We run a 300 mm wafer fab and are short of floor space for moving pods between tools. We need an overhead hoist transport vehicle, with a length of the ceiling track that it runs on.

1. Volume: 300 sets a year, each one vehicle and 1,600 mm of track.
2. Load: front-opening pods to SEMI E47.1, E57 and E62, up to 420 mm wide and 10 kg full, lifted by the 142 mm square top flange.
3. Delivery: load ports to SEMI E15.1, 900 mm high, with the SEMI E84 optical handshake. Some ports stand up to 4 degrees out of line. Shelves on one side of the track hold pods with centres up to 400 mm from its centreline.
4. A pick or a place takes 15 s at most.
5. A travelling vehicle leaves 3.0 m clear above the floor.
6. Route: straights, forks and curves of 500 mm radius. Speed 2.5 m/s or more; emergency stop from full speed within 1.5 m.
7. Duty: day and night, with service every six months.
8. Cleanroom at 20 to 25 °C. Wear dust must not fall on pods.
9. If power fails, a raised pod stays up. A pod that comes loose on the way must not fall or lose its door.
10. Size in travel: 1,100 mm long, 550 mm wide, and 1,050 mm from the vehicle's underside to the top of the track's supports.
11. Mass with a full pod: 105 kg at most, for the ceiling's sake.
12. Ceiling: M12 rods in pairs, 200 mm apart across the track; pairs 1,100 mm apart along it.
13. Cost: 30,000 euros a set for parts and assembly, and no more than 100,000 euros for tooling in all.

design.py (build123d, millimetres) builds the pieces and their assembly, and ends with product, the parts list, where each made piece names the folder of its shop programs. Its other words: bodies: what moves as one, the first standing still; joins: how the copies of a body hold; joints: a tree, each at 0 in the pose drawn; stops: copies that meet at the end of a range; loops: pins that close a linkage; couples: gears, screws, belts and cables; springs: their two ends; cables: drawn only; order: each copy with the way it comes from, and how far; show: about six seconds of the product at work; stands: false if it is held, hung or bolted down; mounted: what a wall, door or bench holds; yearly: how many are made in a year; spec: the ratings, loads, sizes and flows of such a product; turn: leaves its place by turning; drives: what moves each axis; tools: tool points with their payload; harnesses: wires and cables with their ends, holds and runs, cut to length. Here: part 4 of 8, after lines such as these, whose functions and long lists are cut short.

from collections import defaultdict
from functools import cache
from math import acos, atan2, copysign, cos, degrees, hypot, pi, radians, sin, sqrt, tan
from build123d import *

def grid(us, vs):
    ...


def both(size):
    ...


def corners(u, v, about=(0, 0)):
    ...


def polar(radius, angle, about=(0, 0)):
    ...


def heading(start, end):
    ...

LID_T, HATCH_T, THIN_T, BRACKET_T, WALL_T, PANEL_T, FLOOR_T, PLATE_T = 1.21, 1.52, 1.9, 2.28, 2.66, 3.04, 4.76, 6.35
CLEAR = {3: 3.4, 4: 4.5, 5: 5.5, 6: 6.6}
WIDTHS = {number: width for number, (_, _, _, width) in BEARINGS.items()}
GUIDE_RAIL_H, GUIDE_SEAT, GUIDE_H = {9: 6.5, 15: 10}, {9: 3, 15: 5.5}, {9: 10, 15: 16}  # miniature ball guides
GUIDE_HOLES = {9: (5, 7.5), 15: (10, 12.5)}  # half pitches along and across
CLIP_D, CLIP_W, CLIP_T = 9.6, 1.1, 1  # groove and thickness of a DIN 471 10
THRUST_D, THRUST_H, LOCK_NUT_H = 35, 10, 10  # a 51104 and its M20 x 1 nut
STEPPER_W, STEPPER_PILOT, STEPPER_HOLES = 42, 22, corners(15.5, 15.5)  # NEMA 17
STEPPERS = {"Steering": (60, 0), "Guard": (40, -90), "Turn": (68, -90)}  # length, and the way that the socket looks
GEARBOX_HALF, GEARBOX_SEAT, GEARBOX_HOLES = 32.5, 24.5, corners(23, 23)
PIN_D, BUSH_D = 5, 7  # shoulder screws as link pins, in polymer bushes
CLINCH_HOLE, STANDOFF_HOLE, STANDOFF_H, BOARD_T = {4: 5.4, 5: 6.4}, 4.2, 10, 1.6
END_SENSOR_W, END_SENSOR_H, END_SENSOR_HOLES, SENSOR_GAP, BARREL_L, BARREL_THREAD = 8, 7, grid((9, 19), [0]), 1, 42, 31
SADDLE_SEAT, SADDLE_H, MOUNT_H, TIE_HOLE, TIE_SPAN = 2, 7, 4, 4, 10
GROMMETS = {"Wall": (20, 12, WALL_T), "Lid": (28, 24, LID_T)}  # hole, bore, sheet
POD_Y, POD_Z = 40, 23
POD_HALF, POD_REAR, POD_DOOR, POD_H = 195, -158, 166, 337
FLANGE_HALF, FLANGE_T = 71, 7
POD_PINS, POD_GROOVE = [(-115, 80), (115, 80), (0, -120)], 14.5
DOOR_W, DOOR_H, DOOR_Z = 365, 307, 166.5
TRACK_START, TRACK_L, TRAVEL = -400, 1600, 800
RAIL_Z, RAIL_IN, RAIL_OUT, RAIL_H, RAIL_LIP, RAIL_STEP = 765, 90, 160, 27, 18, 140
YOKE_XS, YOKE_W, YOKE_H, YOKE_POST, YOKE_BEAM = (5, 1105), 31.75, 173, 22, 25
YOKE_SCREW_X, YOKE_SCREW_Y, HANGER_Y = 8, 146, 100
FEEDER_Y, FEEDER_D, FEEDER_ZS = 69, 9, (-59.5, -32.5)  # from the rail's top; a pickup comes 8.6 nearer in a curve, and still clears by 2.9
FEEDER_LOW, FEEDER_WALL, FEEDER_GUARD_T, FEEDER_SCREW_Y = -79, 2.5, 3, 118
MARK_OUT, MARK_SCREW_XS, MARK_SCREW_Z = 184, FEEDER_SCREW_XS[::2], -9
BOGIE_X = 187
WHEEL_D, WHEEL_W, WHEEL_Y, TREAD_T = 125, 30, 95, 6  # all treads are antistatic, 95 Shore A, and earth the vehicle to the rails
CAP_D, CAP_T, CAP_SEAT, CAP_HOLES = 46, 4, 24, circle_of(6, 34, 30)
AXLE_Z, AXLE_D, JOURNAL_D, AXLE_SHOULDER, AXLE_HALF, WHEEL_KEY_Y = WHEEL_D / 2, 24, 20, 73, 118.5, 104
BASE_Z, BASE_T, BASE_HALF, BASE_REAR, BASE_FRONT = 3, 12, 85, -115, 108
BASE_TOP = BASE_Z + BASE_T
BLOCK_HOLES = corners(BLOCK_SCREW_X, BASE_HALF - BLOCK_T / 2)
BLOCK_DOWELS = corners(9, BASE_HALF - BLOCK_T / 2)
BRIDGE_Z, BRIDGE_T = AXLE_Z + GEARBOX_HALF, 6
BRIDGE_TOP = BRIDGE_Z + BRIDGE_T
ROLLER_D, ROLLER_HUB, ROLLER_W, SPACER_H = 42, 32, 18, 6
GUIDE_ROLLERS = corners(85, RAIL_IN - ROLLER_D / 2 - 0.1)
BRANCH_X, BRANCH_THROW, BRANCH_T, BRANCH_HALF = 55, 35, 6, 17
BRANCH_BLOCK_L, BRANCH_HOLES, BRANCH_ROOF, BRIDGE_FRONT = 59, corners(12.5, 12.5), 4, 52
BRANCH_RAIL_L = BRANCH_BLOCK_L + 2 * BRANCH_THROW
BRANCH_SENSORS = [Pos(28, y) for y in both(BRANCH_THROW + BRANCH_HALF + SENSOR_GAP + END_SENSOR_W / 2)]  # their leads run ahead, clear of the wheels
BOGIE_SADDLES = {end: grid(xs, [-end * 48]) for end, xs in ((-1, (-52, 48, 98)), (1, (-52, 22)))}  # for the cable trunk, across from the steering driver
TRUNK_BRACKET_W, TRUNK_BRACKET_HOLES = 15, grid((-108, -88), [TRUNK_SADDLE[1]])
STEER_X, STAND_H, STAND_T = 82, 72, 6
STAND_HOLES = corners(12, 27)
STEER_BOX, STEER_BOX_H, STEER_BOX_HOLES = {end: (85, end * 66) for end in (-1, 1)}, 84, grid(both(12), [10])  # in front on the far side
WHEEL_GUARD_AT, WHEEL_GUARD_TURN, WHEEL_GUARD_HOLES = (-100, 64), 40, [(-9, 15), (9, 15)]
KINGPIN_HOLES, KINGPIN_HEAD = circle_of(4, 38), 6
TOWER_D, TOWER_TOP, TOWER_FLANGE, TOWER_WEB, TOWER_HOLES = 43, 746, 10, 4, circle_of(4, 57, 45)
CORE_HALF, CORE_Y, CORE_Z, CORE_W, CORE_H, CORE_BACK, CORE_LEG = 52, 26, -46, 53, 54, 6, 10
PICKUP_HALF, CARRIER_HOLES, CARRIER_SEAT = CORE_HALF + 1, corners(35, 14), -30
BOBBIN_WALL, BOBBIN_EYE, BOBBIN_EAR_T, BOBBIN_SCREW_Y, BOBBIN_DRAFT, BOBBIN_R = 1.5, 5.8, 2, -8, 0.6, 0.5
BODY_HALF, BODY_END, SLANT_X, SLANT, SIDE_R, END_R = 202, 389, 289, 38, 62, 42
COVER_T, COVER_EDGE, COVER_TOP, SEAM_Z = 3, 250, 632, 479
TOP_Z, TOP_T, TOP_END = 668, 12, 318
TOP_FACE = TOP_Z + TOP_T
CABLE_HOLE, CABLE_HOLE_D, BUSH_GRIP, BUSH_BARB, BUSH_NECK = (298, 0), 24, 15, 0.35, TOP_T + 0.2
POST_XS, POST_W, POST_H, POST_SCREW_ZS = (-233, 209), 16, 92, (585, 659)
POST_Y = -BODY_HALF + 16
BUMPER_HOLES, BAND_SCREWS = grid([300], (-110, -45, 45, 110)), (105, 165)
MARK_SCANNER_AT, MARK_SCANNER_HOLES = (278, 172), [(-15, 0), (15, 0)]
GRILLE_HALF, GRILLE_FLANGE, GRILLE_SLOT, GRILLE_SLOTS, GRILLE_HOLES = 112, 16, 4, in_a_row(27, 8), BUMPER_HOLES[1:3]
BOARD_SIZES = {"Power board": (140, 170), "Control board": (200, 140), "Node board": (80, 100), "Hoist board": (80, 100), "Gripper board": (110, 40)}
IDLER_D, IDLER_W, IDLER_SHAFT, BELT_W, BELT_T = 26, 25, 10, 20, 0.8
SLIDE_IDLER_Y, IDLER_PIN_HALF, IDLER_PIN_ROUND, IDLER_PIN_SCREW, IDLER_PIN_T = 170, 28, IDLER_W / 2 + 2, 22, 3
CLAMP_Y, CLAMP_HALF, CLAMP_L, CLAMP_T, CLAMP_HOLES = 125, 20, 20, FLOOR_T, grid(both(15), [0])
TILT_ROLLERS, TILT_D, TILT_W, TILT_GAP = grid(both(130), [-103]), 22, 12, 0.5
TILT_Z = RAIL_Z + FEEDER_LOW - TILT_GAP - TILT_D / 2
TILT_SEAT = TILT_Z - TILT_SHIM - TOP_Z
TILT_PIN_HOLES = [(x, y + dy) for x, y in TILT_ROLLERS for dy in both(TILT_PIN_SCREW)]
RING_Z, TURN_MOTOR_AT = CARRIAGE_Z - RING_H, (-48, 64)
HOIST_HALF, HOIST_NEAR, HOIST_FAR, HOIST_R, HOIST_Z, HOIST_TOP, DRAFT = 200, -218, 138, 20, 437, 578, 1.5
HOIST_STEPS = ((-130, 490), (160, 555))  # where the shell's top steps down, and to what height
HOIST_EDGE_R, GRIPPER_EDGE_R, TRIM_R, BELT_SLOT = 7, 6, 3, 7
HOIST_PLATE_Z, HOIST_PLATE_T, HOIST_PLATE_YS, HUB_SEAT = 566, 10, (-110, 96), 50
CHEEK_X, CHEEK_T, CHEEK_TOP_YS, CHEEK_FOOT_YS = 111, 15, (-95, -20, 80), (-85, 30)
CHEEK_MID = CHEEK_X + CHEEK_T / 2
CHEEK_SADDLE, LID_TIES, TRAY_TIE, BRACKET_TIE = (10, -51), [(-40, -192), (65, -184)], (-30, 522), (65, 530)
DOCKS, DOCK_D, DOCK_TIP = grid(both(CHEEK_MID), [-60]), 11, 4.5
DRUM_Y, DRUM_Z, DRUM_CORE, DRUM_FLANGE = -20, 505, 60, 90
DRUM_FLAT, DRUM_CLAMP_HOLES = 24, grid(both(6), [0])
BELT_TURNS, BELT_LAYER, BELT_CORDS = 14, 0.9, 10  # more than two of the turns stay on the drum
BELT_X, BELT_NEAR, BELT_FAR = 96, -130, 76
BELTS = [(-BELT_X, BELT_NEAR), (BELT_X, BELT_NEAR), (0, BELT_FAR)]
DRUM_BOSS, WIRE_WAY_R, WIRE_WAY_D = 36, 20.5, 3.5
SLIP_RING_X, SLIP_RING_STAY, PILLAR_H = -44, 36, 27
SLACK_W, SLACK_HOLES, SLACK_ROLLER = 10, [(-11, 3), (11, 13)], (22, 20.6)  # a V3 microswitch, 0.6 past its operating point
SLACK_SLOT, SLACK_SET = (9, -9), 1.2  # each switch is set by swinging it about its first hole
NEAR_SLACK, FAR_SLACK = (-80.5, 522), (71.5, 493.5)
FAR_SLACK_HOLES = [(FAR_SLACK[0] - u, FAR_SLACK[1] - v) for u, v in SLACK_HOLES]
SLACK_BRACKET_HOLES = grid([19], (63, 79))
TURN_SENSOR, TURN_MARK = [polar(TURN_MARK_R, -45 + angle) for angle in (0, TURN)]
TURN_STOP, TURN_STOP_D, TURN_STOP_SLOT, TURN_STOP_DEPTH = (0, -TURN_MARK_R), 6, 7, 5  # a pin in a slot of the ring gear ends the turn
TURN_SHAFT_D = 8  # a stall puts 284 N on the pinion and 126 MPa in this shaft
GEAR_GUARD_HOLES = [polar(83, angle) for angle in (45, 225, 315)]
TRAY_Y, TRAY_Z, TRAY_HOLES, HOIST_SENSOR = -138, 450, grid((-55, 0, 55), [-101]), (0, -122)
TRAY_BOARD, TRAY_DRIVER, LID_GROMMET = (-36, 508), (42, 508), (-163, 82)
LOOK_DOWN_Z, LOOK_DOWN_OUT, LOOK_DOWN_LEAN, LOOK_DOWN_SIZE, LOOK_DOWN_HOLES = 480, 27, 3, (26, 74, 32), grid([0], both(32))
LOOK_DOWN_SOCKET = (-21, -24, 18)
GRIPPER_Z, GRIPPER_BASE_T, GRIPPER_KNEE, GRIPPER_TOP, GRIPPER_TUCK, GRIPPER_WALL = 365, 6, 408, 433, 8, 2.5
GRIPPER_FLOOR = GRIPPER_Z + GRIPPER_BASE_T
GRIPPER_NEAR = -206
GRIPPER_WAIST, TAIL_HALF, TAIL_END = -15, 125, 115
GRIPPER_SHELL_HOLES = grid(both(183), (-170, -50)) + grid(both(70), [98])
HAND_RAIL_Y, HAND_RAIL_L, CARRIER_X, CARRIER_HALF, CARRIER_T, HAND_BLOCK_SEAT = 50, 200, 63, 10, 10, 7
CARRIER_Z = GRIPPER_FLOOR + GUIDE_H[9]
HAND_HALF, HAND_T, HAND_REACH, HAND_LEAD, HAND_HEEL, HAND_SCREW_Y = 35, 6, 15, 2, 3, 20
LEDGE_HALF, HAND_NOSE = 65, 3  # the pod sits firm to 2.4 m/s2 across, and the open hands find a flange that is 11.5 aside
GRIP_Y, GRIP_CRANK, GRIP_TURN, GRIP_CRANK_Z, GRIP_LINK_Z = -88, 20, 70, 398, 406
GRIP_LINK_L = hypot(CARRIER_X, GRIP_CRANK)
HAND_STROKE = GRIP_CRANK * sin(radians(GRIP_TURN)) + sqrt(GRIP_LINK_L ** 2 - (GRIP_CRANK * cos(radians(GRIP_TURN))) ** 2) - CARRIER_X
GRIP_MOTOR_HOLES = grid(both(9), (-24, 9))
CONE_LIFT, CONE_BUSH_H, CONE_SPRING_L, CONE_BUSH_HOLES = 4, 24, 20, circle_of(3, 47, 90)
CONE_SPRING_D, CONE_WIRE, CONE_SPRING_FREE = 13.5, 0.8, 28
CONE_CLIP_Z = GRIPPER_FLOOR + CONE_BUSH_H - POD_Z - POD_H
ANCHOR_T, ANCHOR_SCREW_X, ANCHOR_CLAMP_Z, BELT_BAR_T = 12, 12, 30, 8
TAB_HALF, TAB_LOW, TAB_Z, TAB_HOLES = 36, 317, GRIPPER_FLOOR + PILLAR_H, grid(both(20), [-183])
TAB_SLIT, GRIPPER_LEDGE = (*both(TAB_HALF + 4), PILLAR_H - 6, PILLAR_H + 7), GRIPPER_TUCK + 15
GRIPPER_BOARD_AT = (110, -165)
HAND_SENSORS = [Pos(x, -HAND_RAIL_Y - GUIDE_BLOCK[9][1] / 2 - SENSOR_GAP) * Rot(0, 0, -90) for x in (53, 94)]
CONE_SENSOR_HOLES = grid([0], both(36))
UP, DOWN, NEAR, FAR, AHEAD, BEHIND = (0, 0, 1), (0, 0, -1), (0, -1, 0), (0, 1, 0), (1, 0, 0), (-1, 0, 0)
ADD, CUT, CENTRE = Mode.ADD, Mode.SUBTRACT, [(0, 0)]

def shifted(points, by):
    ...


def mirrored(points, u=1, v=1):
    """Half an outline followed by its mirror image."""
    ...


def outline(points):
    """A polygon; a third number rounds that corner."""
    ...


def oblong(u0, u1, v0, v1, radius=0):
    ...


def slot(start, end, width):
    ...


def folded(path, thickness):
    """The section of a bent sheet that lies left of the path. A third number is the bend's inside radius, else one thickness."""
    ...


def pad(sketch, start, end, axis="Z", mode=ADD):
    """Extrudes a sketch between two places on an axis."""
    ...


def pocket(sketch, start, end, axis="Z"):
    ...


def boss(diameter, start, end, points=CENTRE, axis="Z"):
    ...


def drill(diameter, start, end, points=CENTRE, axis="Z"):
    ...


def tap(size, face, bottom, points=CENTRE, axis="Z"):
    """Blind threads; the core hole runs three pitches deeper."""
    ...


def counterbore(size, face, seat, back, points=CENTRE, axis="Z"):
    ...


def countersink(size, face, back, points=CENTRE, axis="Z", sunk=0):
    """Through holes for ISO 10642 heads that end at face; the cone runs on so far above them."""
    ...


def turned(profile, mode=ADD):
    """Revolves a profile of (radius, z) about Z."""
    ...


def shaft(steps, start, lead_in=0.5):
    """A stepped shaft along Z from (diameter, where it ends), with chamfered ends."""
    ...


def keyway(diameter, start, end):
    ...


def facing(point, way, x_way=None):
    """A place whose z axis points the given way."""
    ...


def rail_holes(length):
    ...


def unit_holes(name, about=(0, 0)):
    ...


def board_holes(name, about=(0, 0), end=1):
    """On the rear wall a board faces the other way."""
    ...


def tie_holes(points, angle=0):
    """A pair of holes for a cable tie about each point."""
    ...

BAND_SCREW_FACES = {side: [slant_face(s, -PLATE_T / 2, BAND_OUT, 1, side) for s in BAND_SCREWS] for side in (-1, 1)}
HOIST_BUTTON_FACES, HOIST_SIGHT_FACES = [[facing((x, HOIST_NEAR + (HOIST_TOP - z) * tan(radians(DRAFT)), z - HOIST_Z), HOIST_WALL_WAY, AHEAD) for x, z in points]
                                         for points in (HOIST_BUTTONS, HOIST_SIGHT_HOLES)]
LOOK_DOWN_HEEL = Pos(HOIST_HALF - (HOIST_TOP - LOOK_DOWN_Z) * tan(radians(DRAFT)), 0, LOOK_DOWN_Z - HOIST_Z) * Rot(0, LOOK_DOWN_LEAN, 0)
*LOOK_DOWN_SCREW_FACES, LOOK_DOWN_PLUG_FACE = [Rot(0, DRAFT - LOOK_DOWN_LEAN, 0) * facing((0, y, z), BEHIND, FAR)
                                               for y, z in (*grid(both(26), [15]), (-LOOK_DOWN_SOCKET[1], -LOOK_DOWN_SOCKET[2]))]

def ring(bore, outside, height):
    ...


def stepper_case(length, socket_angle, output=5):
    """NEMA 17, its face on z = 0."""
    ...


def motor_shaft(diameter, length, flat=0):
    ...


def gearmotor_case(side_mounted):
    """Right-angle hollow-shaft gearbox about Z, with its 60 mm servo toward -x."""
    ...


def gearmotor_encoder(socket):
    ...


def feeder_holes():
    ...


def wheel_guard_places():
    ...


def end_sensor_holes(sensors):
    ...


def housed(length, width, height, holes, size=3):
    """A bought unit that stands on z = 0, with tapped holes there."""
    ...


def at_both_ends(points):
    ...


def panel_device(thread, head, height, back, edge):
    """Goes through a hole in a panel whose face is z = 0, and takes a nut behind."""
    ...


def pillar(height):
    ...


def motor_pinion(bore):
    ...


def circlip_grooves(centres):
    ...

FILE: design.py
def make_wound_belt():
    """Lies on the drum's flat, then winds round the core. All three are wound alike, so that they pay out alike."""
    start, end = 240, 360 * BELT_TURNS

    def side(out):
        points = [polar(DRUM_CORE / 2 + out + BELT_LAYER * (angle + 30 - start) / 360, angle) for angle in range(start, end + 1, 30)]
        flat = -DRUM_FLAT - out
        knee = (flat, -sqrt((DRUM_CORE / 2 + out + 0.05) ** 2 - flat ** 2))
        Line((flat, 14), knee)
        RadiusArc(knee, points[0], -DRUM_CORE / 2 - out)
        for k in range(0, len(points) - 2, 2):
            ThreePointArc(*points[k:k + 3])
        return (flat, 14), points[-1]

    with BuildSketch() as section:
        with BuildLine():
            for inner, outer in zip(side(0), side(BELT_T)):
                Line(inner, outer)
        make_face()
    with BuildPart() as belt:
        pad(section.sketch, *both(BELT_W / 2))
        drill(CLEAR[3], -DRUM_FLAT - BELT_T, -DRUM_FLAT, DRUM_CLAMP_HOLES, "X")
    return belt.part


def idler_shaft(centres):
    with BuildPart() as part:
        shaft([(IDLER_SHAFT, CHEEK_X)], -CHEEK_X, 0.2)
        circlip_grooves(centres)
        for end in (-1, 1):
            tap(5, end * CHEEK_X, end * (CHEEK_X - 12))
    return part.part


def make_near_idler_shaft():
    return idler_shaft(both(BELT_X))


def make_far_idler_shaft():
    return idler_shaft([0])


def make_slip_ring_rotor():
    """A set screw in its collar holds it on the drum shaft."""
    with BuildPart() as rotor:
        boss(DRUM_BOSS, -18, 24)
        drill(AXLE_D, -18, 24)
        drill(4, -DRUM_BOSS / 2, 0, [(0, 20)], "X")
    return rotor.part


def make_slip_ring_stator():
    """x is up; its tab is screwed under a pillar."""
    tab = HOIST_PLATE_Z - PILLAR_H - DRUM_Z
    with BuildPart() as stator:
        boss(56, *both(16))
        pad(outline([(20, -6), (tab, -6), (tab, SLIP_RING_STAY + 6), (tab - 1.5, SLIP_RING_STAY + 6), (tab - 1.5, 6), (20, 6)]), *both(7))
        drill(DRUM_BOSS + 0.1, *both(16))
        drill(CLEAR[4], tab - 1.5, tab, [(SLIP_RING_STAY, 0)], "X")
    return stator.part


def make_slack_switch():
    """The taut belt holds its roller lever down, 1.5 further with the drum empty."""
    with BuildPart() as switch:
        pad(oblong(*both(14), 0, 16, 2), *both(SLACK_W / 2))
        pad(slot((-8, 15.5), SLACK_ROLLER, 0.6), *both(2))
        boss(5, *both(2.5), [SLACK_ROLLER])
        drill(3.1, *both(SLACK_W / 2), SLACK_HOLES)
    return switch.part


def setting_slot(pivot, hole):
    return slot(*[polar(SLACK_SET, heading(pivot, hole) + angle, hole) for angle in both(90)], CLEAR[3])


def make_switch_pad():
    thickness = CHEEK_X - BELT_X - SLACK_W / 2
    with BuildPart() as part:
        pad(oblong(-15, 17, -16, 19, 2), *both(thickness / 2))
        drill(CLEAR[3], *both(thickness / 2), SLACK_HOLES[:1])
        drill(3, *both(thickness / 2), SLACK_HOLES[1:])
        pocket(setting_slot(SLACK_HOLES[0], SLACK_SLOT), *both(thickness / 2))
    return part.part


def make_switch_bracket():
    """Hangs under the hoist plate, at z = 0, and carries the far belt's slack switch."""
    face, low, holes = SLACK_W / 2, FAR_SLACK[1] - 19 - HOIST_PLATE_Z, shifted(FAR_SLACK_HOLES, (0, -HOIST_PLATE_Z))
    with BuildPart() as bracket:
        pad(folded([(27, 0), (face, 0), (face, low)], THIN_T), 54, 88, "Y")
        drill(CLEAR[4], -THIN_T, 0, SLACK_BRACKET_HOLES)
        drill(CLEAR[3], face, face + THIN_T, holes[:1], "X")
        pocket(setting_slot(*holes), face, face + THIN_T, "X")
        drill(TIE_HOLE, face, face + THIN_T, tie_holes(shifted([BRACKET_TIE], (0, -HOIST_PLATE_Z)), 40), "X")
    return bracket.part


def tray_studs():
    return shifted([(z, x) for x, z in unit_holes("Guard driver")], TRAY_DRIVER)


def make_hoist_tray():
    """Hangs under the hoist plate with the hoist's electrics; its foot holds the sensor that finds the raised gripper."""
    faces = (TRAY_Y, TRAY_Y + THIN_T)
    with BuildPart() as tray:
        pad(folded([(TRAY_HOLES[0][1] + 9, HOIST_PLATE_Z), (TRAY_Y, HOIST_PLATE_Z), (TRAY_Y, TRAY_Z), (HOIST_SENSOR[1] + 10, TRAY_Z)], THIN_T), *both(78), "X")
        pocket(outline([(16, TRAY_Z), (78, TRAY_Z), (78, TRAY_Z + 14), (16, TRAY_Z + 14, 4)]), TRAY_Y, 0, "Y")  # the harness passes here
        drill(CLEAR[4], HOIST_PLATE_Z - THIN_T, HOIST_PLATE_Z, TRAY_HOLES)
        drill(8.2, TRAY_Z, TRAY_Z + THIN_T, [HOIST_SENSOR])
        drill(STANDOFF_HOLE, *faces, board_holes("Hoist board", TRAY_BOARD), "Y")
        drill(4, *faces, tray_studs(), "Y")
        drill(TIE_HOLE, *faces, tie_holes([TRAY_TIE], 90), "Y")
    return tray.part


def hoist_plan(z, inset=0):
    inset += (HOIST_TOP - z) * tan(radians(DRAFT))
    return oblong(*both(HOIST_HALF - inset), HOIST_NEAR + inset, HOIST_FAR - inset, HOIST_R - inset)


def belt_slots():
    return [slot((x - BELT_W / 2, y), (x + BELT_W / 2, y), BELT_SLOT) for x, y in BELTS]


def hoist_tub(wall):
    """The shell's form, so far in from its outside."""
    with BuildPart() as tub:
        loft([Pos(0, 0, z - HOIST_Z) * hoist_plan(z, wall) for z in (HOIST_Z + wall, HOIST_TOP)], ruled=True)
        fillet(tub.edges().group_by(Axis.Z)[0], HOIST_EDGE_R - wall)
    return tub.part


def make_hoist_shell():
    """A tub that catches what the winch sheds; its rim steps down for the cable chain and the ball screw."""
    height = HOIST_TOP - HOIST_Z
    with BuildPart() as shell:
        add(hoist_tub(0))
        add(hoist_tub(COVER_T), mode=CUT)
        for x, z in HOIST_STEPS:
            pocket(oblong(x, 2 * x, z - HOIST_Z, 2 * height, TRIM_R), HOIST_NEAR, HOIST_FAR, "Y")
        pocket(Sketch() + belt_slots(), 0, COVER_T)
        drill(12, 0, COVER_T, [HOIST_SENSOR])
        drill(DOCK_D + 2, 0, COVER_T, DOCKS)
        drill(CLEAR[4], 0, COVER_T, grid(both(CHEEK_MID), CHEEK_FOOT_YS))
        with Locations(*HOIST_BUTTON_FACES):
            Hole(16.5 / 2, 5)
        with Locations(*HOIST_SIGHT_FACES):  # the lamps of board and driver show here
            Hole(4.5 / 2, 5)
        with Locations(*[LOOK_DOWN_HEEL * face for face in LOOK_DOWN_SCREW_FACES]):
            Hole(CLEAR[3] / 2, 5)
        with Locations(LOOK_DOWN_HEEL * LOOK_DOWN_PLUG_FACE):
            Hole(13 / 2, 5)
    return shell.part


def make_hoist_lid():
    """Lies on the hoist plate, at z = 0, and follows the steps of the shell."""
    level = HOIST_PLATE_Z + HOIST_PLATE_T
    (rear_x, rear_z), (front_x, front_z) = [(x - copysign(2, x), z - 2 - level) for x, z in HOIST_STEPS]
    with BuildPart() as lid:
        pad(folded([(-HOIST_HALF, rear_z), (rear_x, rear_z), (rear_x, 0), (front_x, 0), (front_x, front_z), (HOIST_HALF, front_z)], LID_T), HOIST_NEAR, HOIST_FAR, "Y")
        pad(hoist_plan(level + rear_z, COVER_T + 0.5), rear_z - 1, 2, mode=Mode.INTERSECT)
        drill(80, 0, LID_T)
        drill(24, 0, LID_T, [TURN_MOTOR_AT])
        drill(10, 0, LID_T, [TURN_SENSOR, TURN_STOP])
        drill(TIE_HOLE, 0, LID_T, tie_holes(LID_TIES, 90))
        drill(CLEAR[3], 0, LID_T, GEAR_GUARD_HOLES)
        drill(GROMMETS["Lid"][0], rear_z, rear_z + LID_T, [LID_GROMMET])
        drill(CLEAR[5], 0, LID_T, grid(both(CHEEK_MID), CHEEK_TOP_YS))
    return lid.part


def make_look_down_bracket():
    """Its leg lies on the hoist's shell, and the sensor hangs under its arm."""
    width, length, _ = LOOK_DOWN_SIZE
    with BuildPart() as bracket:
        pad(folded([polar(24, 90 + LOOK_DOWN_LEAN - DRAFT), (0, 0), (LOOK_DOWN_OUT + width / 2, 0)], PANEL_T), *both(length / 2), "Y")
        drill(CLEAR[3], 0, PANEL_T, shifted(LOOK_DOWN_HOLES, (LOOK_DOWN_OUT, 0)))
        with Locations(*LOOK_DOWN_SCREW_FACES):
            Hole(1.5, 5)
    return bracket.part


def make_look_down_sensor():
    x, y, z = LOOK_DOWN_SOCKET
    with BuildPart() as sensor:
        add(housed(*LOOK_DOWN_SIZE, LOOK_DOWN_HOLES))
        boss(8, x, 0, [(y, z)], "X")  # M8 socket
    return sensor.part


def make_hoist_button():
    return panel_device(16, 26, 10, 16, 3)


def make_hoist_motor_case():
    return gearmotor_case(side_mounted=True)


def make_hoist_motor_encoder():
    return gearmotor_encoder(socket=False)


def make_hoist_motor_output():
    """A washer in its recess draws its nose against the drum shaft's bearing."""
    with BuildPart() as output:
        shaft([(27, -GEARBOX_HALF), (35, GEARBOX_HALF)], -GEARBOX_HALF - 3, 0.2)
        keyway(JOURNAL_D, -GEARBOX_HALF - 3, GEARBOX_HALF)
        drill(29, GEARBOX_HALF - 5, GEARBOX_HALF)
    return output.part


def make_shaft_washer():
    with BuildPart() as washer:
        shaft([(28, 4)], 0)
        countersink(5, 4, 0)
    return washer.part


def make_turn_motor_case():
    return stepper_case(*STEPPERS["Turn"], TURN_SHAFT_D)


def make_turn_motor_shaft():
    return motor_shaft(TURN_SHAFT_D, 25, 16)


def make_turn_pinion():
    return motor_pinion(TURN_SHAFT_D)


# ---------------------------------------------------------------- Gripper

def gripper_plan(inset):
    radius = max(26 - inset, 10)
    return outline(mirrored([(HOIST_HALF - inset, GRIPPER_NEAR + inset, radius), (HOIST_HALF - inset, GRIPPER_WAIST - inset, radius),
                             (TAIL_HALF - inset, GRIPPER_WAIST - inset, 10 + inset), (TAIL_HALF - inset, TAIL_END - inset, radius + 14)], u=-1))


def anchor_places():
    """On the belts' outer faces, z pointing inward."""
    return [facing((x, y + copysign(BELT_T / 2, y), 0), (0, -copysign(1, y), 0), (copysign(1, y), 0, 0)) for x, y in BELTS]


def anchor_holes():
    return [(x + dx, y + copysign((BELT_T + ANCHOR_T) / 2 + 1, y)) for x, y in BELTS for dx in both(ANCHOR_SCREW_X)]


def make_gripper_base():
    shut = CARRIER_X + CARRIER_HALF
    with BuildPart() as base:
        pad(gripper_plan(GRIPPER_TUCK + 1), 0, GRIPPER_BASE_T)
        for side in (-1, 1):  # the slots' ends are the hands' stops
            pocket(oblong(side * shut, side * (shut + HAND_T + HAND_STROKE), *both(HAND_HALF + 4), 3.5), 0, GRIPPER_BASE_T)
        drill(36, 0, GRIPPER_BASE_T)
        drill(3, 0, GRIPPER_BASE_T, grid(rail_holes(HAND_RAIL_L), both(HAND_RAIL_Y)) + CONE_BUSH_HOLES + GRIPPER_SHELL_HOLES + end_sensor_holes(HAND_SENSORS))
        drill(STANDOFF_HOLE, 0, GRIPPER_BASE_T, board_holes("Gripper board", GRIPPER_BOARD_AT))
        countersink(3, 0, GRIPPER_BASE_T, shifted(GRIP_MOTOR_HOLES, (0, GRIP_Y)))
        countersink(4, 0, GRIPPER_BASE_T, anchor_holes() + TAB_HOLES + CONE_SENSOR_HOLES + DOCKS)
    return base.part


def gripper_tub(wall):
    """The shell's form, so far in from its outside."""
    knee, top = GRIPPER_KNEE - GRIPPER_FLOOR, GRIPPER_TOP - GRIPPER_FLOOR
    with BuildPart() as tub:
        loft([Pos(0, 0, z) * gripper_plan(inset + wall) for z, inset in ((wall, GRIPPER_TUCK * (1 - wall / knee)), (knee, 0.5), (top, 0))], ruled=True)
        fillet(tub.edges().group_by(Axis.Z)[0], GRIPPER_EDGE_R - wall)
    return tub.part


def gripper_opening():
    """In the shell's bottom, with a bay for the board and the tab's pillars."""
    half = GRIPPER_BOARD_AT[0] + BOARD_SIZES["Gripper board"][0] / 2 + 4
    return gripper_plan(GRIPPER_LEDGE) + oblong(*both(half), TAB_HOLES[0][1] - 7, GRIP_Y, 10)


def make_gripper_shell():
    with BuildPart() as shell:
        add(gripper_tub(0))
        add(gripper_tub(GRIPPER_WALL), mode=CUT)
        pocket(gripper_opening(), 0, GRIPPER_WALL)
        pocket(oblong(*TAB_SLIT, TRIM_R), GRIPPER_NEAR - 1, GRIPPER_NEAR + 12, "Y")
        drill(CLEAR[3], 0, GRIPPER_WALL, GRIPPER_SHELL_HOLES)
    return shell.part


def make_gripper_lid():
    with BuildPart() as lid:
        pad(gripper_plan(GRIPPER_WALL + 0.5), 0, LID_T)
        pocket(Sketch() + belt_slots(), 0, LID_T)
        drill(CLEAR[4], 0, LID_T, anchor_holes() + DOCKS)
    return lid.part


def make_belt_anchor():
    """The belt is clamped on its face, z = 0; y is up."""
    height, holes = GRIPPER_TOP - LID_T - GRIPPER_FLOOR, grid(both(ANCHOR_SCREW_X), [-ANCHOR_T / 2 - 1])
    with BuildPart() as anchor:
        pad(oblong(*both(CLAMP_HALF), 0, height), -ANCHOR_T, 0)
        drill(CLEAR[4], -ANCHOR_T, 0, shifted(CLAMP_HOLES, (0, ANCHOR_CLAMP_Z)))
        tap(4, 0, 12, holes, "Y")
        tap(4, height, height - 9, holes, "Y")
    return anchor.part


def belt_bar_edges(about):
    return shifted(grid(both((CLAMP_L - BELT_BAR_T) / 2), [BELT_BAR_T / 2]), about)


def make_belt_bar():
    with BuildPart() as bar:
        pad(slot(*belt_bar_edges((0, 0)), BELT_BAR_T), *both(CLAMP_HALF), "X")
        drill(4, 0, BELT_BAR_T, CLAMP_HOLES)
    return bar.part


def make_belt_end():
    """Goes one and a half times round its bar and over its own tail, so that the load itself locks it, even if the screws lose their grip."""
    low, top = belt_bar_edges((ANCHOR_CLAMP_Z, 2 * BELT_T))
    with BuildPart() as belt:
        pad(oblong(low[0], GRIPPER_TOP - GRIPPER_FLOOR, 0, BELT_T), *both(BELT_W / 2), "X")
        pad(slot(low, top, BELT_BAR_T + 2 * BELT_T), *both(BELT_W / 2), "X")
        boss(BELT_BAR_T + 4 * BELT_T, *both(BELT_W / 2), [low], "X")
        pocket(slot(low, top, BELT_BAR_T), *both(BELT_W / 2), "X")
    return belt.part


def make_hand_carrier():
    """Bridges two guide blocks; the link is pinned on its lug, and the hand is screwed to either side."""
    top = GRIP_LINK_Z - CARRIER_Z
    with BuildPart() as carrier:
        pad(outline([(GRIP_Y - 8, 0), (HAND_RAIL_Y + 12, 0), (HAND_RAIL_Y + 12, CARRIER_T), (GRIP_Y + 8, CARRIER_T, 4), (GRIP_Y + 8, top), (GRIP_Y - 8, top)]), *both(CARRIER_HALF), "X")
        counterbore(3, CARRIER_T, HAND_BLOCK_SEAT, 0, [hole for y in both(HAND_RAIL_Y) for hole in corners(*GUIDE_HOLES[9], (0, y))])
        drill(4, *both(CARRIER_HALF), grid(both(HAND_SCREW_Y), [CARRIER_T / 2]), "X")
        tap(4, top, top - 7, [(0, GRIP_Y)])
    return carrier.part


def make_hand():
    """Its ledge, at z = 0, takes the pod's flange (SEMI E47.1, 142 square)."""
    top = CARRIER_Z + CARRIER_T - (POD_Z + POD_H - FLANGE_T)
    with BuildPart() as hand:
        pad(outline([(0, top), (0, 0, 0.75), (HAND_LEAD - HAND_REACH, 0), (-HAND_REACH, -HAND_LEAD), (-HAND_REACH, HAND_NOSE - HAND_T),
                     (HAND_NOSE - HAND_REACH, -HAND_T), (HAND_T, -HAND_T, HAND_HEEL), (HAND_T, top)]), *both(LEDGE_HALF), "Y")
        for side in (-1, 1):
            pocket(oblong(side * HAND_HALF, side * 2 * LEDGE_HALF, 2, 2 * top, 10), 0, HAND_T, "X")
        drill(CLEAR[4], 0, HAND_T, grid(both(HAND_SCREW_Y), [top - CARRIER_T / 2]), "X")
    return hand.part


def make_centre_link():
    height, pins = GRIP_LINK_Z - GRIP_CRANK_Z, grid([0], both(GRIP_CRANK))
    with BuildPart() as link:
        pad(slot(*pins, 17), 0, height)
        drill(6, 0, height)
        drill(4, 0, height, pins)
        drill(4, 0, 10, [(0, height / 2)], "X")
    return link.part


def make_hand_link():
    with BuildPart() as link:
        pad(slot((0, 0), (GRIP_LINK_L, 0), 14), 0, PANEL_T)
        drill(BUSH_D, 0, PANEL_T, [(0, 0), (GRIP_LINK_L, 0)])
    return link.part

def make_centring_cone():
    """z = 0 lies in the flange's top; the 45 degree cone enters its recess (SEMI E47.1)."""
    stop, clip = 1 + CONE_SPRING_L - CONE_LIFT, CONE_CLIP_Z
    with BuildPart() as cone:
        turned([(0, -10), (7, -10), (17, 0), (17, 1), (5.6, 1), (5.6, stop), (4.95, stop), (4.95, clip), (CLIP_D / 2, clip), (CLIP_D / 2, clip + CLIP_W), (4.95, clip + CLIP_W),
                (4.95, clip + 8), (0, clip + 8)])
    return cone.part


def make_cone_bush():
    with BuildPart() as bush:
        shaft([(56, 4), (20, CONE_BUSH_H)], 0)
        drill(10, 0, CONE_BUSH_H)
        drill(14.5, 0, POD_Z + POD_H + 1 + CONE_SPRING_L - GRIPPER_FLOOR)
        drill(CLEAR[3], 0, 4, CONE_BUSH_HOLES)
    return bush.part


def make_cone_spring():
    return ring(CONE_SPRING_D - 2 * CONE_WIRE, CONE_SPRING_D, CONE_SPRING_L)


def make_cone_sensor():
    """A light fork: the cone's stem breaks its beam when the gripper is seated."""
    with BuildPart() as sensor:
        pad(outline(mirrored([(8, 7), (-6, 7), (-6, 42, 3), (6, 42, 3), (16, 16, 3)], v=-1)), 0, 2)
        for side in (-1, 1):
            pad(oblong(*both(4), side * 7, side * 15), 2, 11)
        drill(CLEAR[4], 0, 2, CONE_SENSOR_HOLES)
    return sensor.part


def make_gripper_tab():
    """The fitter guides the lowered gripper by it when a port is taught; the underside of its foot is z = 0."""
    with BuildPart() as tab:
        pad(folded([(GRIPPER_NEAR - 2, TAB_LOW - TAB_Z), (GRIPPER_NEAR - 2, 0, 4), (TAB_HOLES[0][1] + 8, 0)], WALL_T), *both(TAB_HALF), "X")
        drill(CLEAR[4], 0, WALL_T, TAB_HOLES)
    return tab.part


def make_tab_pillar():
    return pillar(PILLAR_H)


def make_dock_post():
    return pillar(GRIPPER_TOP - LID_T - GRIPPER_FLOOR)


def make_dock_buffer():
    """Its stud goes through the gripper's lid, at z = 0, into the post."""
    rim = HOIST_Z + COVER_T - GRIPPER_TOP
    with BuildPart() as buffer:
        turned([(0, -8), (2, -8), (2, 0), (DOCK_D / 2, 0), (DOCK_D / 2, rim), (DOCK_TIP / 2, rim + (DOCK_D - DOCK_TIP) / 2), (0, rim + (DOCK_D - DOCK_TIP) / 2)])
    return buffer.part


def make_grip_motor_case():
    with BuildPart() as case:
        pad(oblong(*both(16), -31, 15, 4), 0, 26)
        boss(24.4, -62, -31, [(0, 13)], "Y")
        drill(6.1, 6, 26)
        drill(3, 0, 6, GRIP_MOTOR_HOLES)
    return case.part


def make_grip_motor_shaft():
    return motor_shaft(6, 8.5, 8)


# ---------------------------------------------------------------- The load: a front-opening pod

def pod_base_plan(inset=0):
    return outline(mirrored([(POD_HALF - inset, 156), (POD_HALF - inset, -80 + inset), (142 - inset / 2, -92 + inset, 30), (110 - inset / 2, -136 + inset, 6)], u=-1))


def make_pod_shell():
    def plan(wall):
        return outline(mirrored([(165 - wall, 150), (165 - wall, -25, 20), (137 - wall, -72, 20), (126 - wall, POD_REAR + 2 + wall, 8)], u=-1))

    with BuildPart() as shell:
        pad(plan(0), 18, 312)
        pad(oblong(*both(POD_HALF), 8, 327, 14), 156, POD_DOOR, "Y")
        pad(oblong(*both(POD_HALF), 18, 327, 14), 136, 156, "Y")
        pocket(plan(3), 21, 309)
        pocket(oblong(*both(DOOR_W / 2), DOOR_Z - DOOR_H / 2, DOOR_Z + DOOR_H / 2, 10), 146, POD_DOOR, "Y")
        pad(oblong(*both(45), *both(45), 10), 312, POD_H)
        pad(oblong(*both(FLANGE_HALF), *both(FLANGE_HALF), 5), POD_H - FLANGE_T, POD_H)
        turned([(0, POD_H), (17.5, POD_H), (6.5, POD_H - 11), (0, POD_H - 11)], CUT)
        rear = (POD_REAR - 3, POD_REAR + 2, "Y")
        pad(oblong(-68, -42, 258, 288), *rear)
        pad(outline([(-68, 30), (50, 30), (50, 62), (0, 78, 120), (-68, 78, 5)]), *rear)
        for x0, x1 in ((-116, -78), (64, 116)):
            pad(oblong(x0, x1, 30, 82), *rear)
        for side in (-1, 1):  # side rails
            pad(outline([(side * 127, -140), (side * 154, -140), (side * 154, -45), (side * 135, -72)]), 64, 96)
    return shell.part


def make_pod_rear_plate():
    with BuildPart() as plate:
        pad(outline([(-116, 88), (116, 88), (116, 294), (68, 294), (68, 260), (40, 262, 40), (14, 286, 40), (-10, 288), (-10, 226), (-72, 226), (-72, 262),
                     (-82, 262), (-82, 294), (-116, 294)]), POD_REAR - 3, POD_REAR + 2, "Y")
    return plate.part


def make_pod_door():
    with BuildPart() as door:
        pad(oblong(*both(DOOR_W / 2), DOOR_Z - DOOR_H / 2, DOOR_Z + DOOR_H / 2, 10), 146, POD_DOOR, "Y")
        for x in both(129):  # latch keyholes, SEMI E62
            pocket(oblong(x - 2.65, x + 2.65, DOOR_Z - 7, DOOR_Z + 7), POD_DOOR - 3, POD_DOOR, "Y")
            drill(16, POD_DOOR - 12, POD_DOOR - 3, [(x, DOOR_Z)], "Y")
        drill(9.3, POD_DOOR - 13, POD_DOOR, [(70, 271.5)], "Y")
        pocket(slot((-71, 60), (-69, 63), 9.3), POD_DOOR - 13, POD_DOOR, "Y")
    return door.part


def make_pod_base():
    groove = outline([(-POD_GROOVE, 0), (POD_GROOVE, 0), (0, POD_GROOVE)])
    with BuildPart() as base:
        pad(pod_base_plan(3), 2, 12)
        for pin in POD_PINS:  # V grooves of the kinematic coupling, SEMI E57
            place = Pos(*pin) * Rot(0, 0, heading((0, 0), pin))
            extrude(place * Pos(0, 0, 12) * oblong(-41, 13, *both(16)), 6, dir=UP)
            extrude(place * (Plane.YZ.offset(-14) * groove), 24, both=True, mode=CUT)
        pocket(oblong(*both(34), 56, 125, 3), 2, 12)
    return base.part


def make_pod_conveyor_rim():
    with BuildPart() as rim:
        pad(pod_base_plan(), 2, 12)
        pocket(pod_base_plan(3), 2, 12)
    return rim.part


def make_pod_tag():
    with BuildPart() as tag:
        pad(oblong(*both(34), -139, -136), 2, 12)
    return tag.part


# ---------------------------------------------------------------- Layout, in the order of assembly

places, bodies, joins, joints, stops, couples, loops, drives = defaultdict(list), defaultdict(list), [], [], [], [], [], []


def at_height(z, points):
    return [(x, y, z) for x, y in points]


def at_x(x, points):
    return [(x, y, z) for y, z in points]


def at_y(y, points):
    return [(x, y, z) for x, z in points]


def normal(place, sign=1):
    return tuple(place.z_axis.direction * sign)


def spots(place, points, z=0):
    return [tuple((place * Pos(x, y, z)).position) for x, y in points]


class Bench:
    """A sub-assembly: its frame in the machine, the body that it belongs to, and its steps."""

    count, fitted = defaultdict(int), {}

    def __init__(self, name, body, frame):
        Bench.count[name] += 1
        self.name, self.body, self.frame, self.steps = f"{name} {Bench.count[name]}", body, frame, []

    def aside(self, name, body=None, frame=Location()):
        return Bench(name, body or self.body, self.frame * frame)

    def point(self, point):
        return [round(v, 4) for v in (self.frame * Pos(*point)).position]

    def way(self, way):
        return [round(v, 5) + 0 for v in (self.frame * Pos(*way)).position - self.frame.position]

    def step(self, names, way, travel=60, **words):
        self.steps.append({"put": names, **({"from": self.way(way), "travel": travel} if way else {}), **words})

    def unit(self, parts, way=None, **words):
        """Puts (piece, place, body) together in one step, and gives the copies' names."""
        names = []
        for piece, place, body in parts:
            places[piece].append(self.frame * (place if isinstance(place, Location) else Pos(*place)))
            names.append(f"{piece}-{len(places[piece])}")
            bodies[body or self.body].append(names[-1])
        self.step(names, way, **words)
        Bench.fitted.update(dict.fromkeys(names, (self.steps, self.steps[-1])))
        return names

    def many(self, piece, where, way=None, body=None, join=None, **words):
        names = self.unit([(piece, place, body) for place in where], way, **words)
        joins.extend([name, *join] for name in names if join)
        return names

    def put(self, piece, place=Location(), way=None, body=None, join=None, **words):
        return self.many(piece, [place], way, body, join, **words)[0]

    def fasten(self, piece, points, way, body=None, join=None):
        """Screws, nuts and studs, which come along their own axis."""
        travel = int(piece.rpartition("x")[2]) + 4 if " screw M" in piece else 30
        return self.many(piece, [facing(point, way) for point in points], way, body, join, travel=travel)

    def fit(self, other, way, travel=250):
        self.steps.append({"group": other.name, "steps": other.steps})
        self.step(["@" + other.name], way, travel)

    def bearing(self, number, place, way, housing, inner_body, outer_body=None):
        inner, outer = self.unit([(f"Inner ring {number}", place, inner_body), (f"Outer ring {number}", place, outer_body)], way, travel=80)
        joins.append([outer, housing, "press"])
        return inner

    def set_screw(self, length, hub, z, tip, body):
        """Along the x axis of a hub's place, its tip so far from the shaft's axis."""
        self.fasten(f"Set screw M4x{length}", spots(hub, [(tip + length, 0)], z), tuple(hub.x_axis.direction), body)

    def cross_pin(self, piece, length, hub, spindle, body):
        """Along the x axis of a hub's place, tight in the shaft."""
        self.put(piece, hub * facing((-length / 2, 0, 0), AHEAD), tuple(hub.x_axis.direction), body, (spindle, "press"), travel=length + 2)

    def end_sensors(self, piece, sensors, z):
        self.many(piece, [Pos(0, 0, z) * place for place in sensors], UP)
        self.fasten("Button screw M3x12", at_height(z + END_SENSOR_H, end_sensor_holes(sensors)), UP)

    def barrel_sensor(self, tip, way, nut_at, nut_way, piece="Barrel sensor"):
        """It looks along way, and is locked by a nut on the face so far behind its tip."""
        place = facing(tip, way)
        self.put(piece, place, nut_way, travel=BARREL_L + 4)
        self.fasten("Thin nut M8x1", spots(place, CENTRE, -nut_at), nut_way)

    def joint(self, name, kind, moves, at, axis, span=None, on=None, **words):
        joints.append({"name": name, "type": kind, "on": on or self.body, "moves": moves, "at": self.point(at), "axis": self.way(axis), **({"range": span} if span else {}), **words})


def lay_track(track):
    start, middle = Pos(TRACK_START, 0, RAIL_Z), Pos(TRACK_START + TRACK_L / 2, 0, RAIL_Z)
    track.put("Near rail", start)
    track.many("Yoke", at_height(RAIL_Z, grid(YOKE_XS, [0])), UP)
    track.put("Far rail", start, DOWN)
    track.fasten("Cap screw M6x25", at_height(RAIL_Z - RAIL_LIP + 7, [hole for x in YOKE_XS for hole in corners(YOKE_SCREW_X, YOKE_SCREW_Y, (x, 0))]), DOWN)
    for turn in (180, 0):
        feeder = track.aside("feeder", frame=middle * Rot(0, 0, turn))
        holder = feeder.put("Feeder holder")
        feeder.many("Feeder cable", at_x(0, grid([FEEDER_Y], FEEDER_ZS)), NEAR, join=(holder, "snap"))
        feeder.put("Feeder cover", way=UP)
        feeder.put("Feeder guard", (0, 0, FEEDER_LOW), DOWN)
        track.fit(feeder, DOWN)
        track.fasten("Flat screw M4x16", spots(middle * Rot(0, 0, turn), feeder_holes(), FEEDER_LOW), DOWN)
    track.put("Mark strip", start, FAR)
    track.fasten("Button screw M4x10", spots(start, grid(MARK_SCREW_XS, [RAIL_OUT + 3]), MARK_SCREW_Z), FAR)


def lay_roller(bench, name, foot, way, screw, on):
    """A treaded hub on two bearings, on a screw that stands in the face at foot."""
    base = facing(foot, way)
    roller = bench.aside("roller", name, base * Pos(0, 0, SPACER_H))
    hub = roller.put("Roller hub")
    roller.put("Roller tread", join=(hub, "overmould"), in_place="poured")
    roller.bearing("626", Location(), DOWN, hub, on)
    roller.put("Roller spacer", (0, 0, WIDTHS["626"]), UP, on)
    roller.bearing("626", Pos(0, 0, ROLLER_W - WIDTHS["626"]), UP, hub, on)
    roller.joint(name, "hinge", name, (0, 0, ROLLER_W / 2), UP, on=on)
    bench.put("Roller spacer", base, way, on)
    bench.fit(roller, way)
    bench.fasten(screw, spots(base, CENTRE, SPACER_H + ROLLER_W), way, on)


def lay_bogie(vehicle, name, end):
    x = end * BOGIE_X
    bogie = vehicle.aside("bogie", f"{name} bogie", Pos(x, 0, RAIL_Z))
    wheels, steering, branch = f"{name} wheels", f"{name} steering", f"{name} branch"
    base = bogie.put("Bogie base", (0, 0, BASE_Z))
    bogie.many("Dowel", at_height(BASE_TOP - 7, BLOCK_DOWELS), UP, join=(base, "press"))
    bogie.many("Tie saddle", at_height(BASE_TOP, BOGIE_SADDLES[end]), UP)
    bogie.fasten("Button screw M3x8", at_height(BASE_TOP + SADDLE_SEAT, BOGIE_SADDLES[end]), UP)
    kingpin = bogie.put("Kingpin", (0, 0, BASE_TOP), UP, travel=150)
    bogie.fasten("Cap screw M5x16", at_height(BASE_TOP + KINGPIN_HEAD, KINGPIN_HOLES), UP)

    drive, centre = bogie.aside("axle"), facing((0, 0, AXLE_Z), NEAR, AHEAD)
    axle = drive.put("Axle", centre, body=wheels)
    drive.put("Wide key", centre * Pos(AXLE_D / 2, 0), AHEAD, wheels)
    case, _, output = drive.unit([("Travel motor case", centre, None), ("Travel motor encoder", centre, None), ("Travel motor output", centre, wheels)], NEAR, travel=160)
    drive.set_screw(5, centre * Rot(0, 0, 180), GEARBOX_HALF + 6, AXLE_D / 2, wheels)
    for turn in (180, 0):
        side = drive.aside("axle block", frame=Rot(0, 0, turn) * Pos(0, BASE_HALF, AXLE_Z))
        block = side.put("Axle block")
        joins.append([side.bearing("6004", facing((0, 0, 0), NEAR), FAR, block, wheels), axle, "press"])
        drive.fit(side, NEAR if turn else FAR)
    bogie.fit(drive, UP)
    bogie.fasten("Cap screw M6x20", at_height(BASE_Z + 6, BLOCK_HOLES), DOWN)
    bridge = bogie.put("Bogie bridge", (0, 0, BRIDGE_Z), UP)
    bogie.fasten("Flat screw M5x16", at_height(BRIDGE_TOP, BLOCK_HOLES + GEARBOX_HOLES), UP)
    bogie.joint(wheels, "hinge", wheels, (0, 0, AXLE_Z), FAR)

    stand, turned_near = bogie.aside("steering", frame=Pos(STEER_X, 0, BASE_TOP)), Rot(0, 0, 90)
    face, crank_place = Pos(0, 0, STAND_H - STAND_T), Pos(0, 0, STAND_H + 4) * turned_near
    stand.put("Steering stand")
    motor = stand.unit([("Steering motor case", face, None), ("Steering motor shaft", face * turned_near, steering)], DOWN)
    stand.fasten("Cap screw M3x10", at_height(STAND_H, STEPPER_HOLES), UP)
    lever = stand.put("Steering crank", crank_place, UP, steering)
    stand.set_screw(8, crank_place, 4, 2, steering)
    stand.put("Crank pin", crank_place * Pos(-BRANCH_THROW, 0), UP, steering, (lever, "press"))
    stand.joint(steering, "hinge", steering, (0, 0, STAND_H), UP, [0, 180])
    bogie.fit(stand, UP)
    bogie.put("Steering driver", (*STEER_BOX[end], BASE_TOP), UP)
    bogie.fasten("Cap screw M4x16", at_height(BASE_Z + 4, shifted(STAND_HOLES, (STEER_X, 0)) + shifted(STEER_BOX_HOLES, STEER_BOX[end])), DOWN)

    level, rail_screws = BRIDGE_TOP + 1, at_height(BRIDGE_TOP + GUIDE_SEAT[15], grid([0], rail_holes(BRANCH_RAIL_L)))
    bogie.put("Branch rail", facing((0, 0, BRIDGE_TOP), UP, FAR), UP)
    bogie.fasten("Cap screw M3x10", rail_screws, UP)
    bogie.put("Branch block", facing((0, -BRANCH_THROW, BRIDGE_TOP), UP, FAR), NEAR, branch, travel=BRANCH_BLOCK_L + 10)
    bogie.end_sensors("Steering sensor", BRANCH_SENSORS, BRIDGE_TOP)
    carriage = bogie.put("Branch carriage", (0, -BRANCH_THROW, level), UP, branch)
    bogie.fasten("Cap screw M3x8", at_height(BRIDGE_TOP + GUIDE_H[15] + BRANCH_ROOF, shifted(BRANCH_HOLES, (0, -BRANCH_THROW))), UP, branch)
    bogie.joint(branch, "slide", branch, (0, -BRANCH_THROW, BRIDGE_TOP + 5), FAR, [0, 2 * BRANCH_THROW])
    stops.extend({"joint": branch, "at": at, "between": [carriage, bridge]} for at in (0, 2 * BRANCH_THROW))
    loops.append({"type": "slot", "between": [branch, steering], "at": bogie.point((STEER_X, -BRANCH_THROW, level + 2)), "axis": UP, "along": AHEAD})
    for k, roller_x in enumerate(both(BRANCH_X), 1):
        lay_roller(bogie, f"{name} branch roller {k}", (roller_x, -BRANCH_THROW, level + BRANCH_T), UP, "Cap screw M6x30", branch)
    for k, at in enumerate(GUIDE_ROLLERS, 1):
        lay_roller(bogie, f"{name} guide roller {k}", (*at, BASE_Z), DOWN, "Button screw M6x35", bogie.body)  # its low head clears the feeder by 2.2
    if end < 0:
        guards = [Pos(0, 0, BASE_TOP) * place for place in wheel_guard_places()]
        bogie.many("Wheel guard", guards, UP)
        bogie.fasten("Cap screw M4x12", [spot for place in guards for spot in spots(place, WHEEL_GUARD_HOLES, PANEL_T)], UP)
        bogie.put("Trunk bracket", (0, 0, BASE_Z), DOWN)
        bogie.fasten("Button screw M4x10", at_height(BASE_Z - PANEL_T, TRUNK_BRACKET_HOLES), DOWN)

    for way in (FAR, NEAR):
        seat = facing((0, way[1] * WHEEL_Y, AXLE_Z), way, AHEAD)
        bogie.put("Key", seat * Pos(JOURNAL_D / 2, 0, WHEEL_KEY_Y - WHEEL_Y), AHEAD, wheels)
        wheel = bogie.aside("wheel", wheels, seat)
        hub = wheel.put("Wheel hub")
        tyre = wheel.put("Wheel tread", join=(hub, "overmould"), in_place="poured")
        wheel.put("Wheel cap", (0, 0, CAP_SEAT), UP)
        wheel.fasten("Hub screw M4x12", at_height(CAP_SEAT + CAP_T, CAP_HOLES), UP)
        bogie.fit(wheel, way)
        bogie.put("Spring washer", seat * Pos(0, 0, CAP_SEAT + CAP_T), way, wheels)
        bogie.fasten("Button screw M6x16", spots(seat, CENTRE, CAP_SEAT + CAP_T + 0.5), way, wheels)

    pickup = bogie.aside("pickup")
    carrier = pickup.put("Pickup carrier", (0, 0, BASE_Z))
    for way in (NEAR, FAR):
        place = facing((0, way[1] * CORE_Y, CORE_Z), (0, 0, way[1] * x), (x, 0, 0))  # the leads point to the vehicle's end
        pickup.put("Pickup core", place, way, join=(carrier, "glue"))
        winding = pickup.aside("winding", frame=place)
        winding.put("Pickup coil", join=(winding.put("Pickup bobbin"), "glue"), in_place="wound")
        pickup.fit(winding, way)
    for way in (BEHIND, AHEAD):
        pickup.fasten("Button screw M4x10", at_x(way[0] * (PICKUP_HALF + BOBBIN_EAR_T), grid(both(CORE_Y + BOBBIN_SCREW_Y), [CORE_Z])), way)
    bogie.fit(pickup, DOWN)
    bogie.fasten("Cap screw M5x40", at_height(BASE_Z + CARRIER_SEAT, CARRIER_HOLES), DOWN)

    vehicle.fit(bogie, UP)
    vehicle.unit([("Thrust seat", (x, 0, TOP_Z - THRUST_H / 2), None), ("Thrust runner", (x, 0, TOP_Z - THRUST_H), bogie.body)], DOWN)
    vehicle.put("Lock nut", (x, 0, TOP_Z - THRUST_H - LOCK_NUT_H), DOWN, bogie.body)
    couples.append({"follows": wheels, "drive": "travel", "between": [tyre, "Near rail-1"], "friction": True, "ratio": 360 / (pi * WHEEL_D)})
    # 1.27 N m x 6 x 0.9 on a radius of 62.5; 0.6 N m on the steering crank
    drives.append({"joint": "travel", "by": [case, output], "rated": 110, "peak": 330, "speed": 3200, "brake": True})
    drives.append({"joint": steering, "by": motor, "rated": 0.6, "peak": 0.65, "speed": 600, "brake": False})
    return kingpin


def lay_tilt_rollers(vehicle):
    vehicle.many("Shim", at_height(TOP_Z + TILT_SEAT, TILT_PIN_HOLES), UP)
    for k, centre in enumerate(at_height(TILT_Z, TILT_ROLLERS), 1):
        pin, name = vehicle.aside("tilt roller", frame=facing(centre, FAR, UP)), f"tilt roller {k}"
        pin.put("Tilt pin")
        pin.unit([("Tilt roller sleeve", (0, 0, -TILT_W / 2), None), ("Tilt roller", (0, 0, -TILT_W / 2), name)], UP)
        pin.put("Circlip", (0, 0, TILT_W / 2), UP)
        pin.joint(name, "hinge", name, (0, 0, 0), UP)
        vehicle.fit(pin, UP)
    vehicle.fasten("Button screw M4x10", at_height(TILT_Z + IDLER_PIN_T, TILT_PIN_HOLES), UP)


def lay_top_frame(vehicle):
    plate = vehicle.put("Top plate", (0, 0, TOP_Z))
    lay_tilt_rollers(vehicle)
    vehicle.many("Cable bush", at_height(TOP_FACE, at_both_ends([CABLE_HOLE])), UP, join=(plate, "snap"))
    for name, end in (("front", 1), ("rear", -1)):
        x = end * BOGIE_X
        tower = vehicle.aside("kingpin housing", frame=Pos(x, 0, TOP_Z))
        housing = tower.put("Kingpin housing")
        lower = tower.bearing("6804", Pos(0, 0, TOWER_WEB), UP, housing, f"{name} bogie")
        tower.put("Kingpin sleeve", (0, 0, TOWER_WEB + WIDTHS["6804"]), UP, f"{name} bogie", travel=80)
        upper = tower.bearing("6904", Pos(0, 0, TOWER_TOP - TOP_Z - WIDTHS["6904"]), UP, housing, f"{name} bogie")
        vehicle.fit(tower, DOWN)
        vehicle.fasten("Cap screw M5x20", at_height(TOP_Z - TOWER_FLANGE, shifted(TOWER_HOLES, (x, 0))), DOWN)
        kingpin = lay_bogie(vehicle, name, end)
        joins.extend([inner, kingpin, "press"] for inner in (lower, upper))
    vehicle.many("Panel post", at_height(TOP_Z, grid(POST_XS, [-BODY_HALF])), DOWN)
    vehicle.fasten("Flat screw M5x25", at_height(TOP_FACE, grid(POST_XS, [POST_Y])), UP)
    vehicle.put("Mark scanner", facing((*MARK_SCANNER_AT, TOP_Z), DOWN, AHEAD), DOWN)
    vehicle.fasten("Flat screw M3x20", at_height(TOP_FACE, shifted(MARK_SCANNER_HOLES, MARK_SCANNER_AT)), UP)
    for turn in (0, 180):
        bumper = vehicle.aside("bumper", frame=Rot(0, 0, turn) * Pos(0, 0, TOP_Z))
        bumper.put("Bumper plate")
        band = bumper.put("Bumper band", way=AHEAD)
        for faces in BAND_SCREW_FACES.values():
            bumper.many("Flat screw M3x10", faces, normal(faces[0]))
        bumper.put("Bumper switch", way=AHEAD, join=(band, "glue"))
        bumper.put("Bumper strip", way=AHEAD, join=(band, "glue"))
        vehicle.fit(bumper, DOWN)
        vehicle.put("Top grille", bumper.frame, DOWN)
        vehicle.fasten("Cap screw M5x16", [bumper.point((*hole, -PLATE_T - HATCH_T * (hole in GRILLE_HOLES))) for hole in BUMPER_HOLES], DOWN)


def lay_idler(bench, name, centre, way):
    """A flanged roller on two bearings, between two circlips on its shaft."""
    place, half = facing(centre, way, UP), IDLER_W / 2
    idler = bench.aside("idler", name, place)
    roller = idler.put("Idler")
    idler.bearing("6800", Pos(0, 0, -half), DOWN, roller, bench.body)
    idler.bearing("6800", Pos(0, 0, half - WIDTHS["6800"]), UP, roller, bench.body)
    bench.put("Circlip", place * Pos(0, 0, -half - CLIP_T), way)
    bench.fit(idler, way)
    bench.put("Circlip", place * Pos(0, 0, half), way)
    bench.joint(name, "hinge", name, centre, AHEAD)
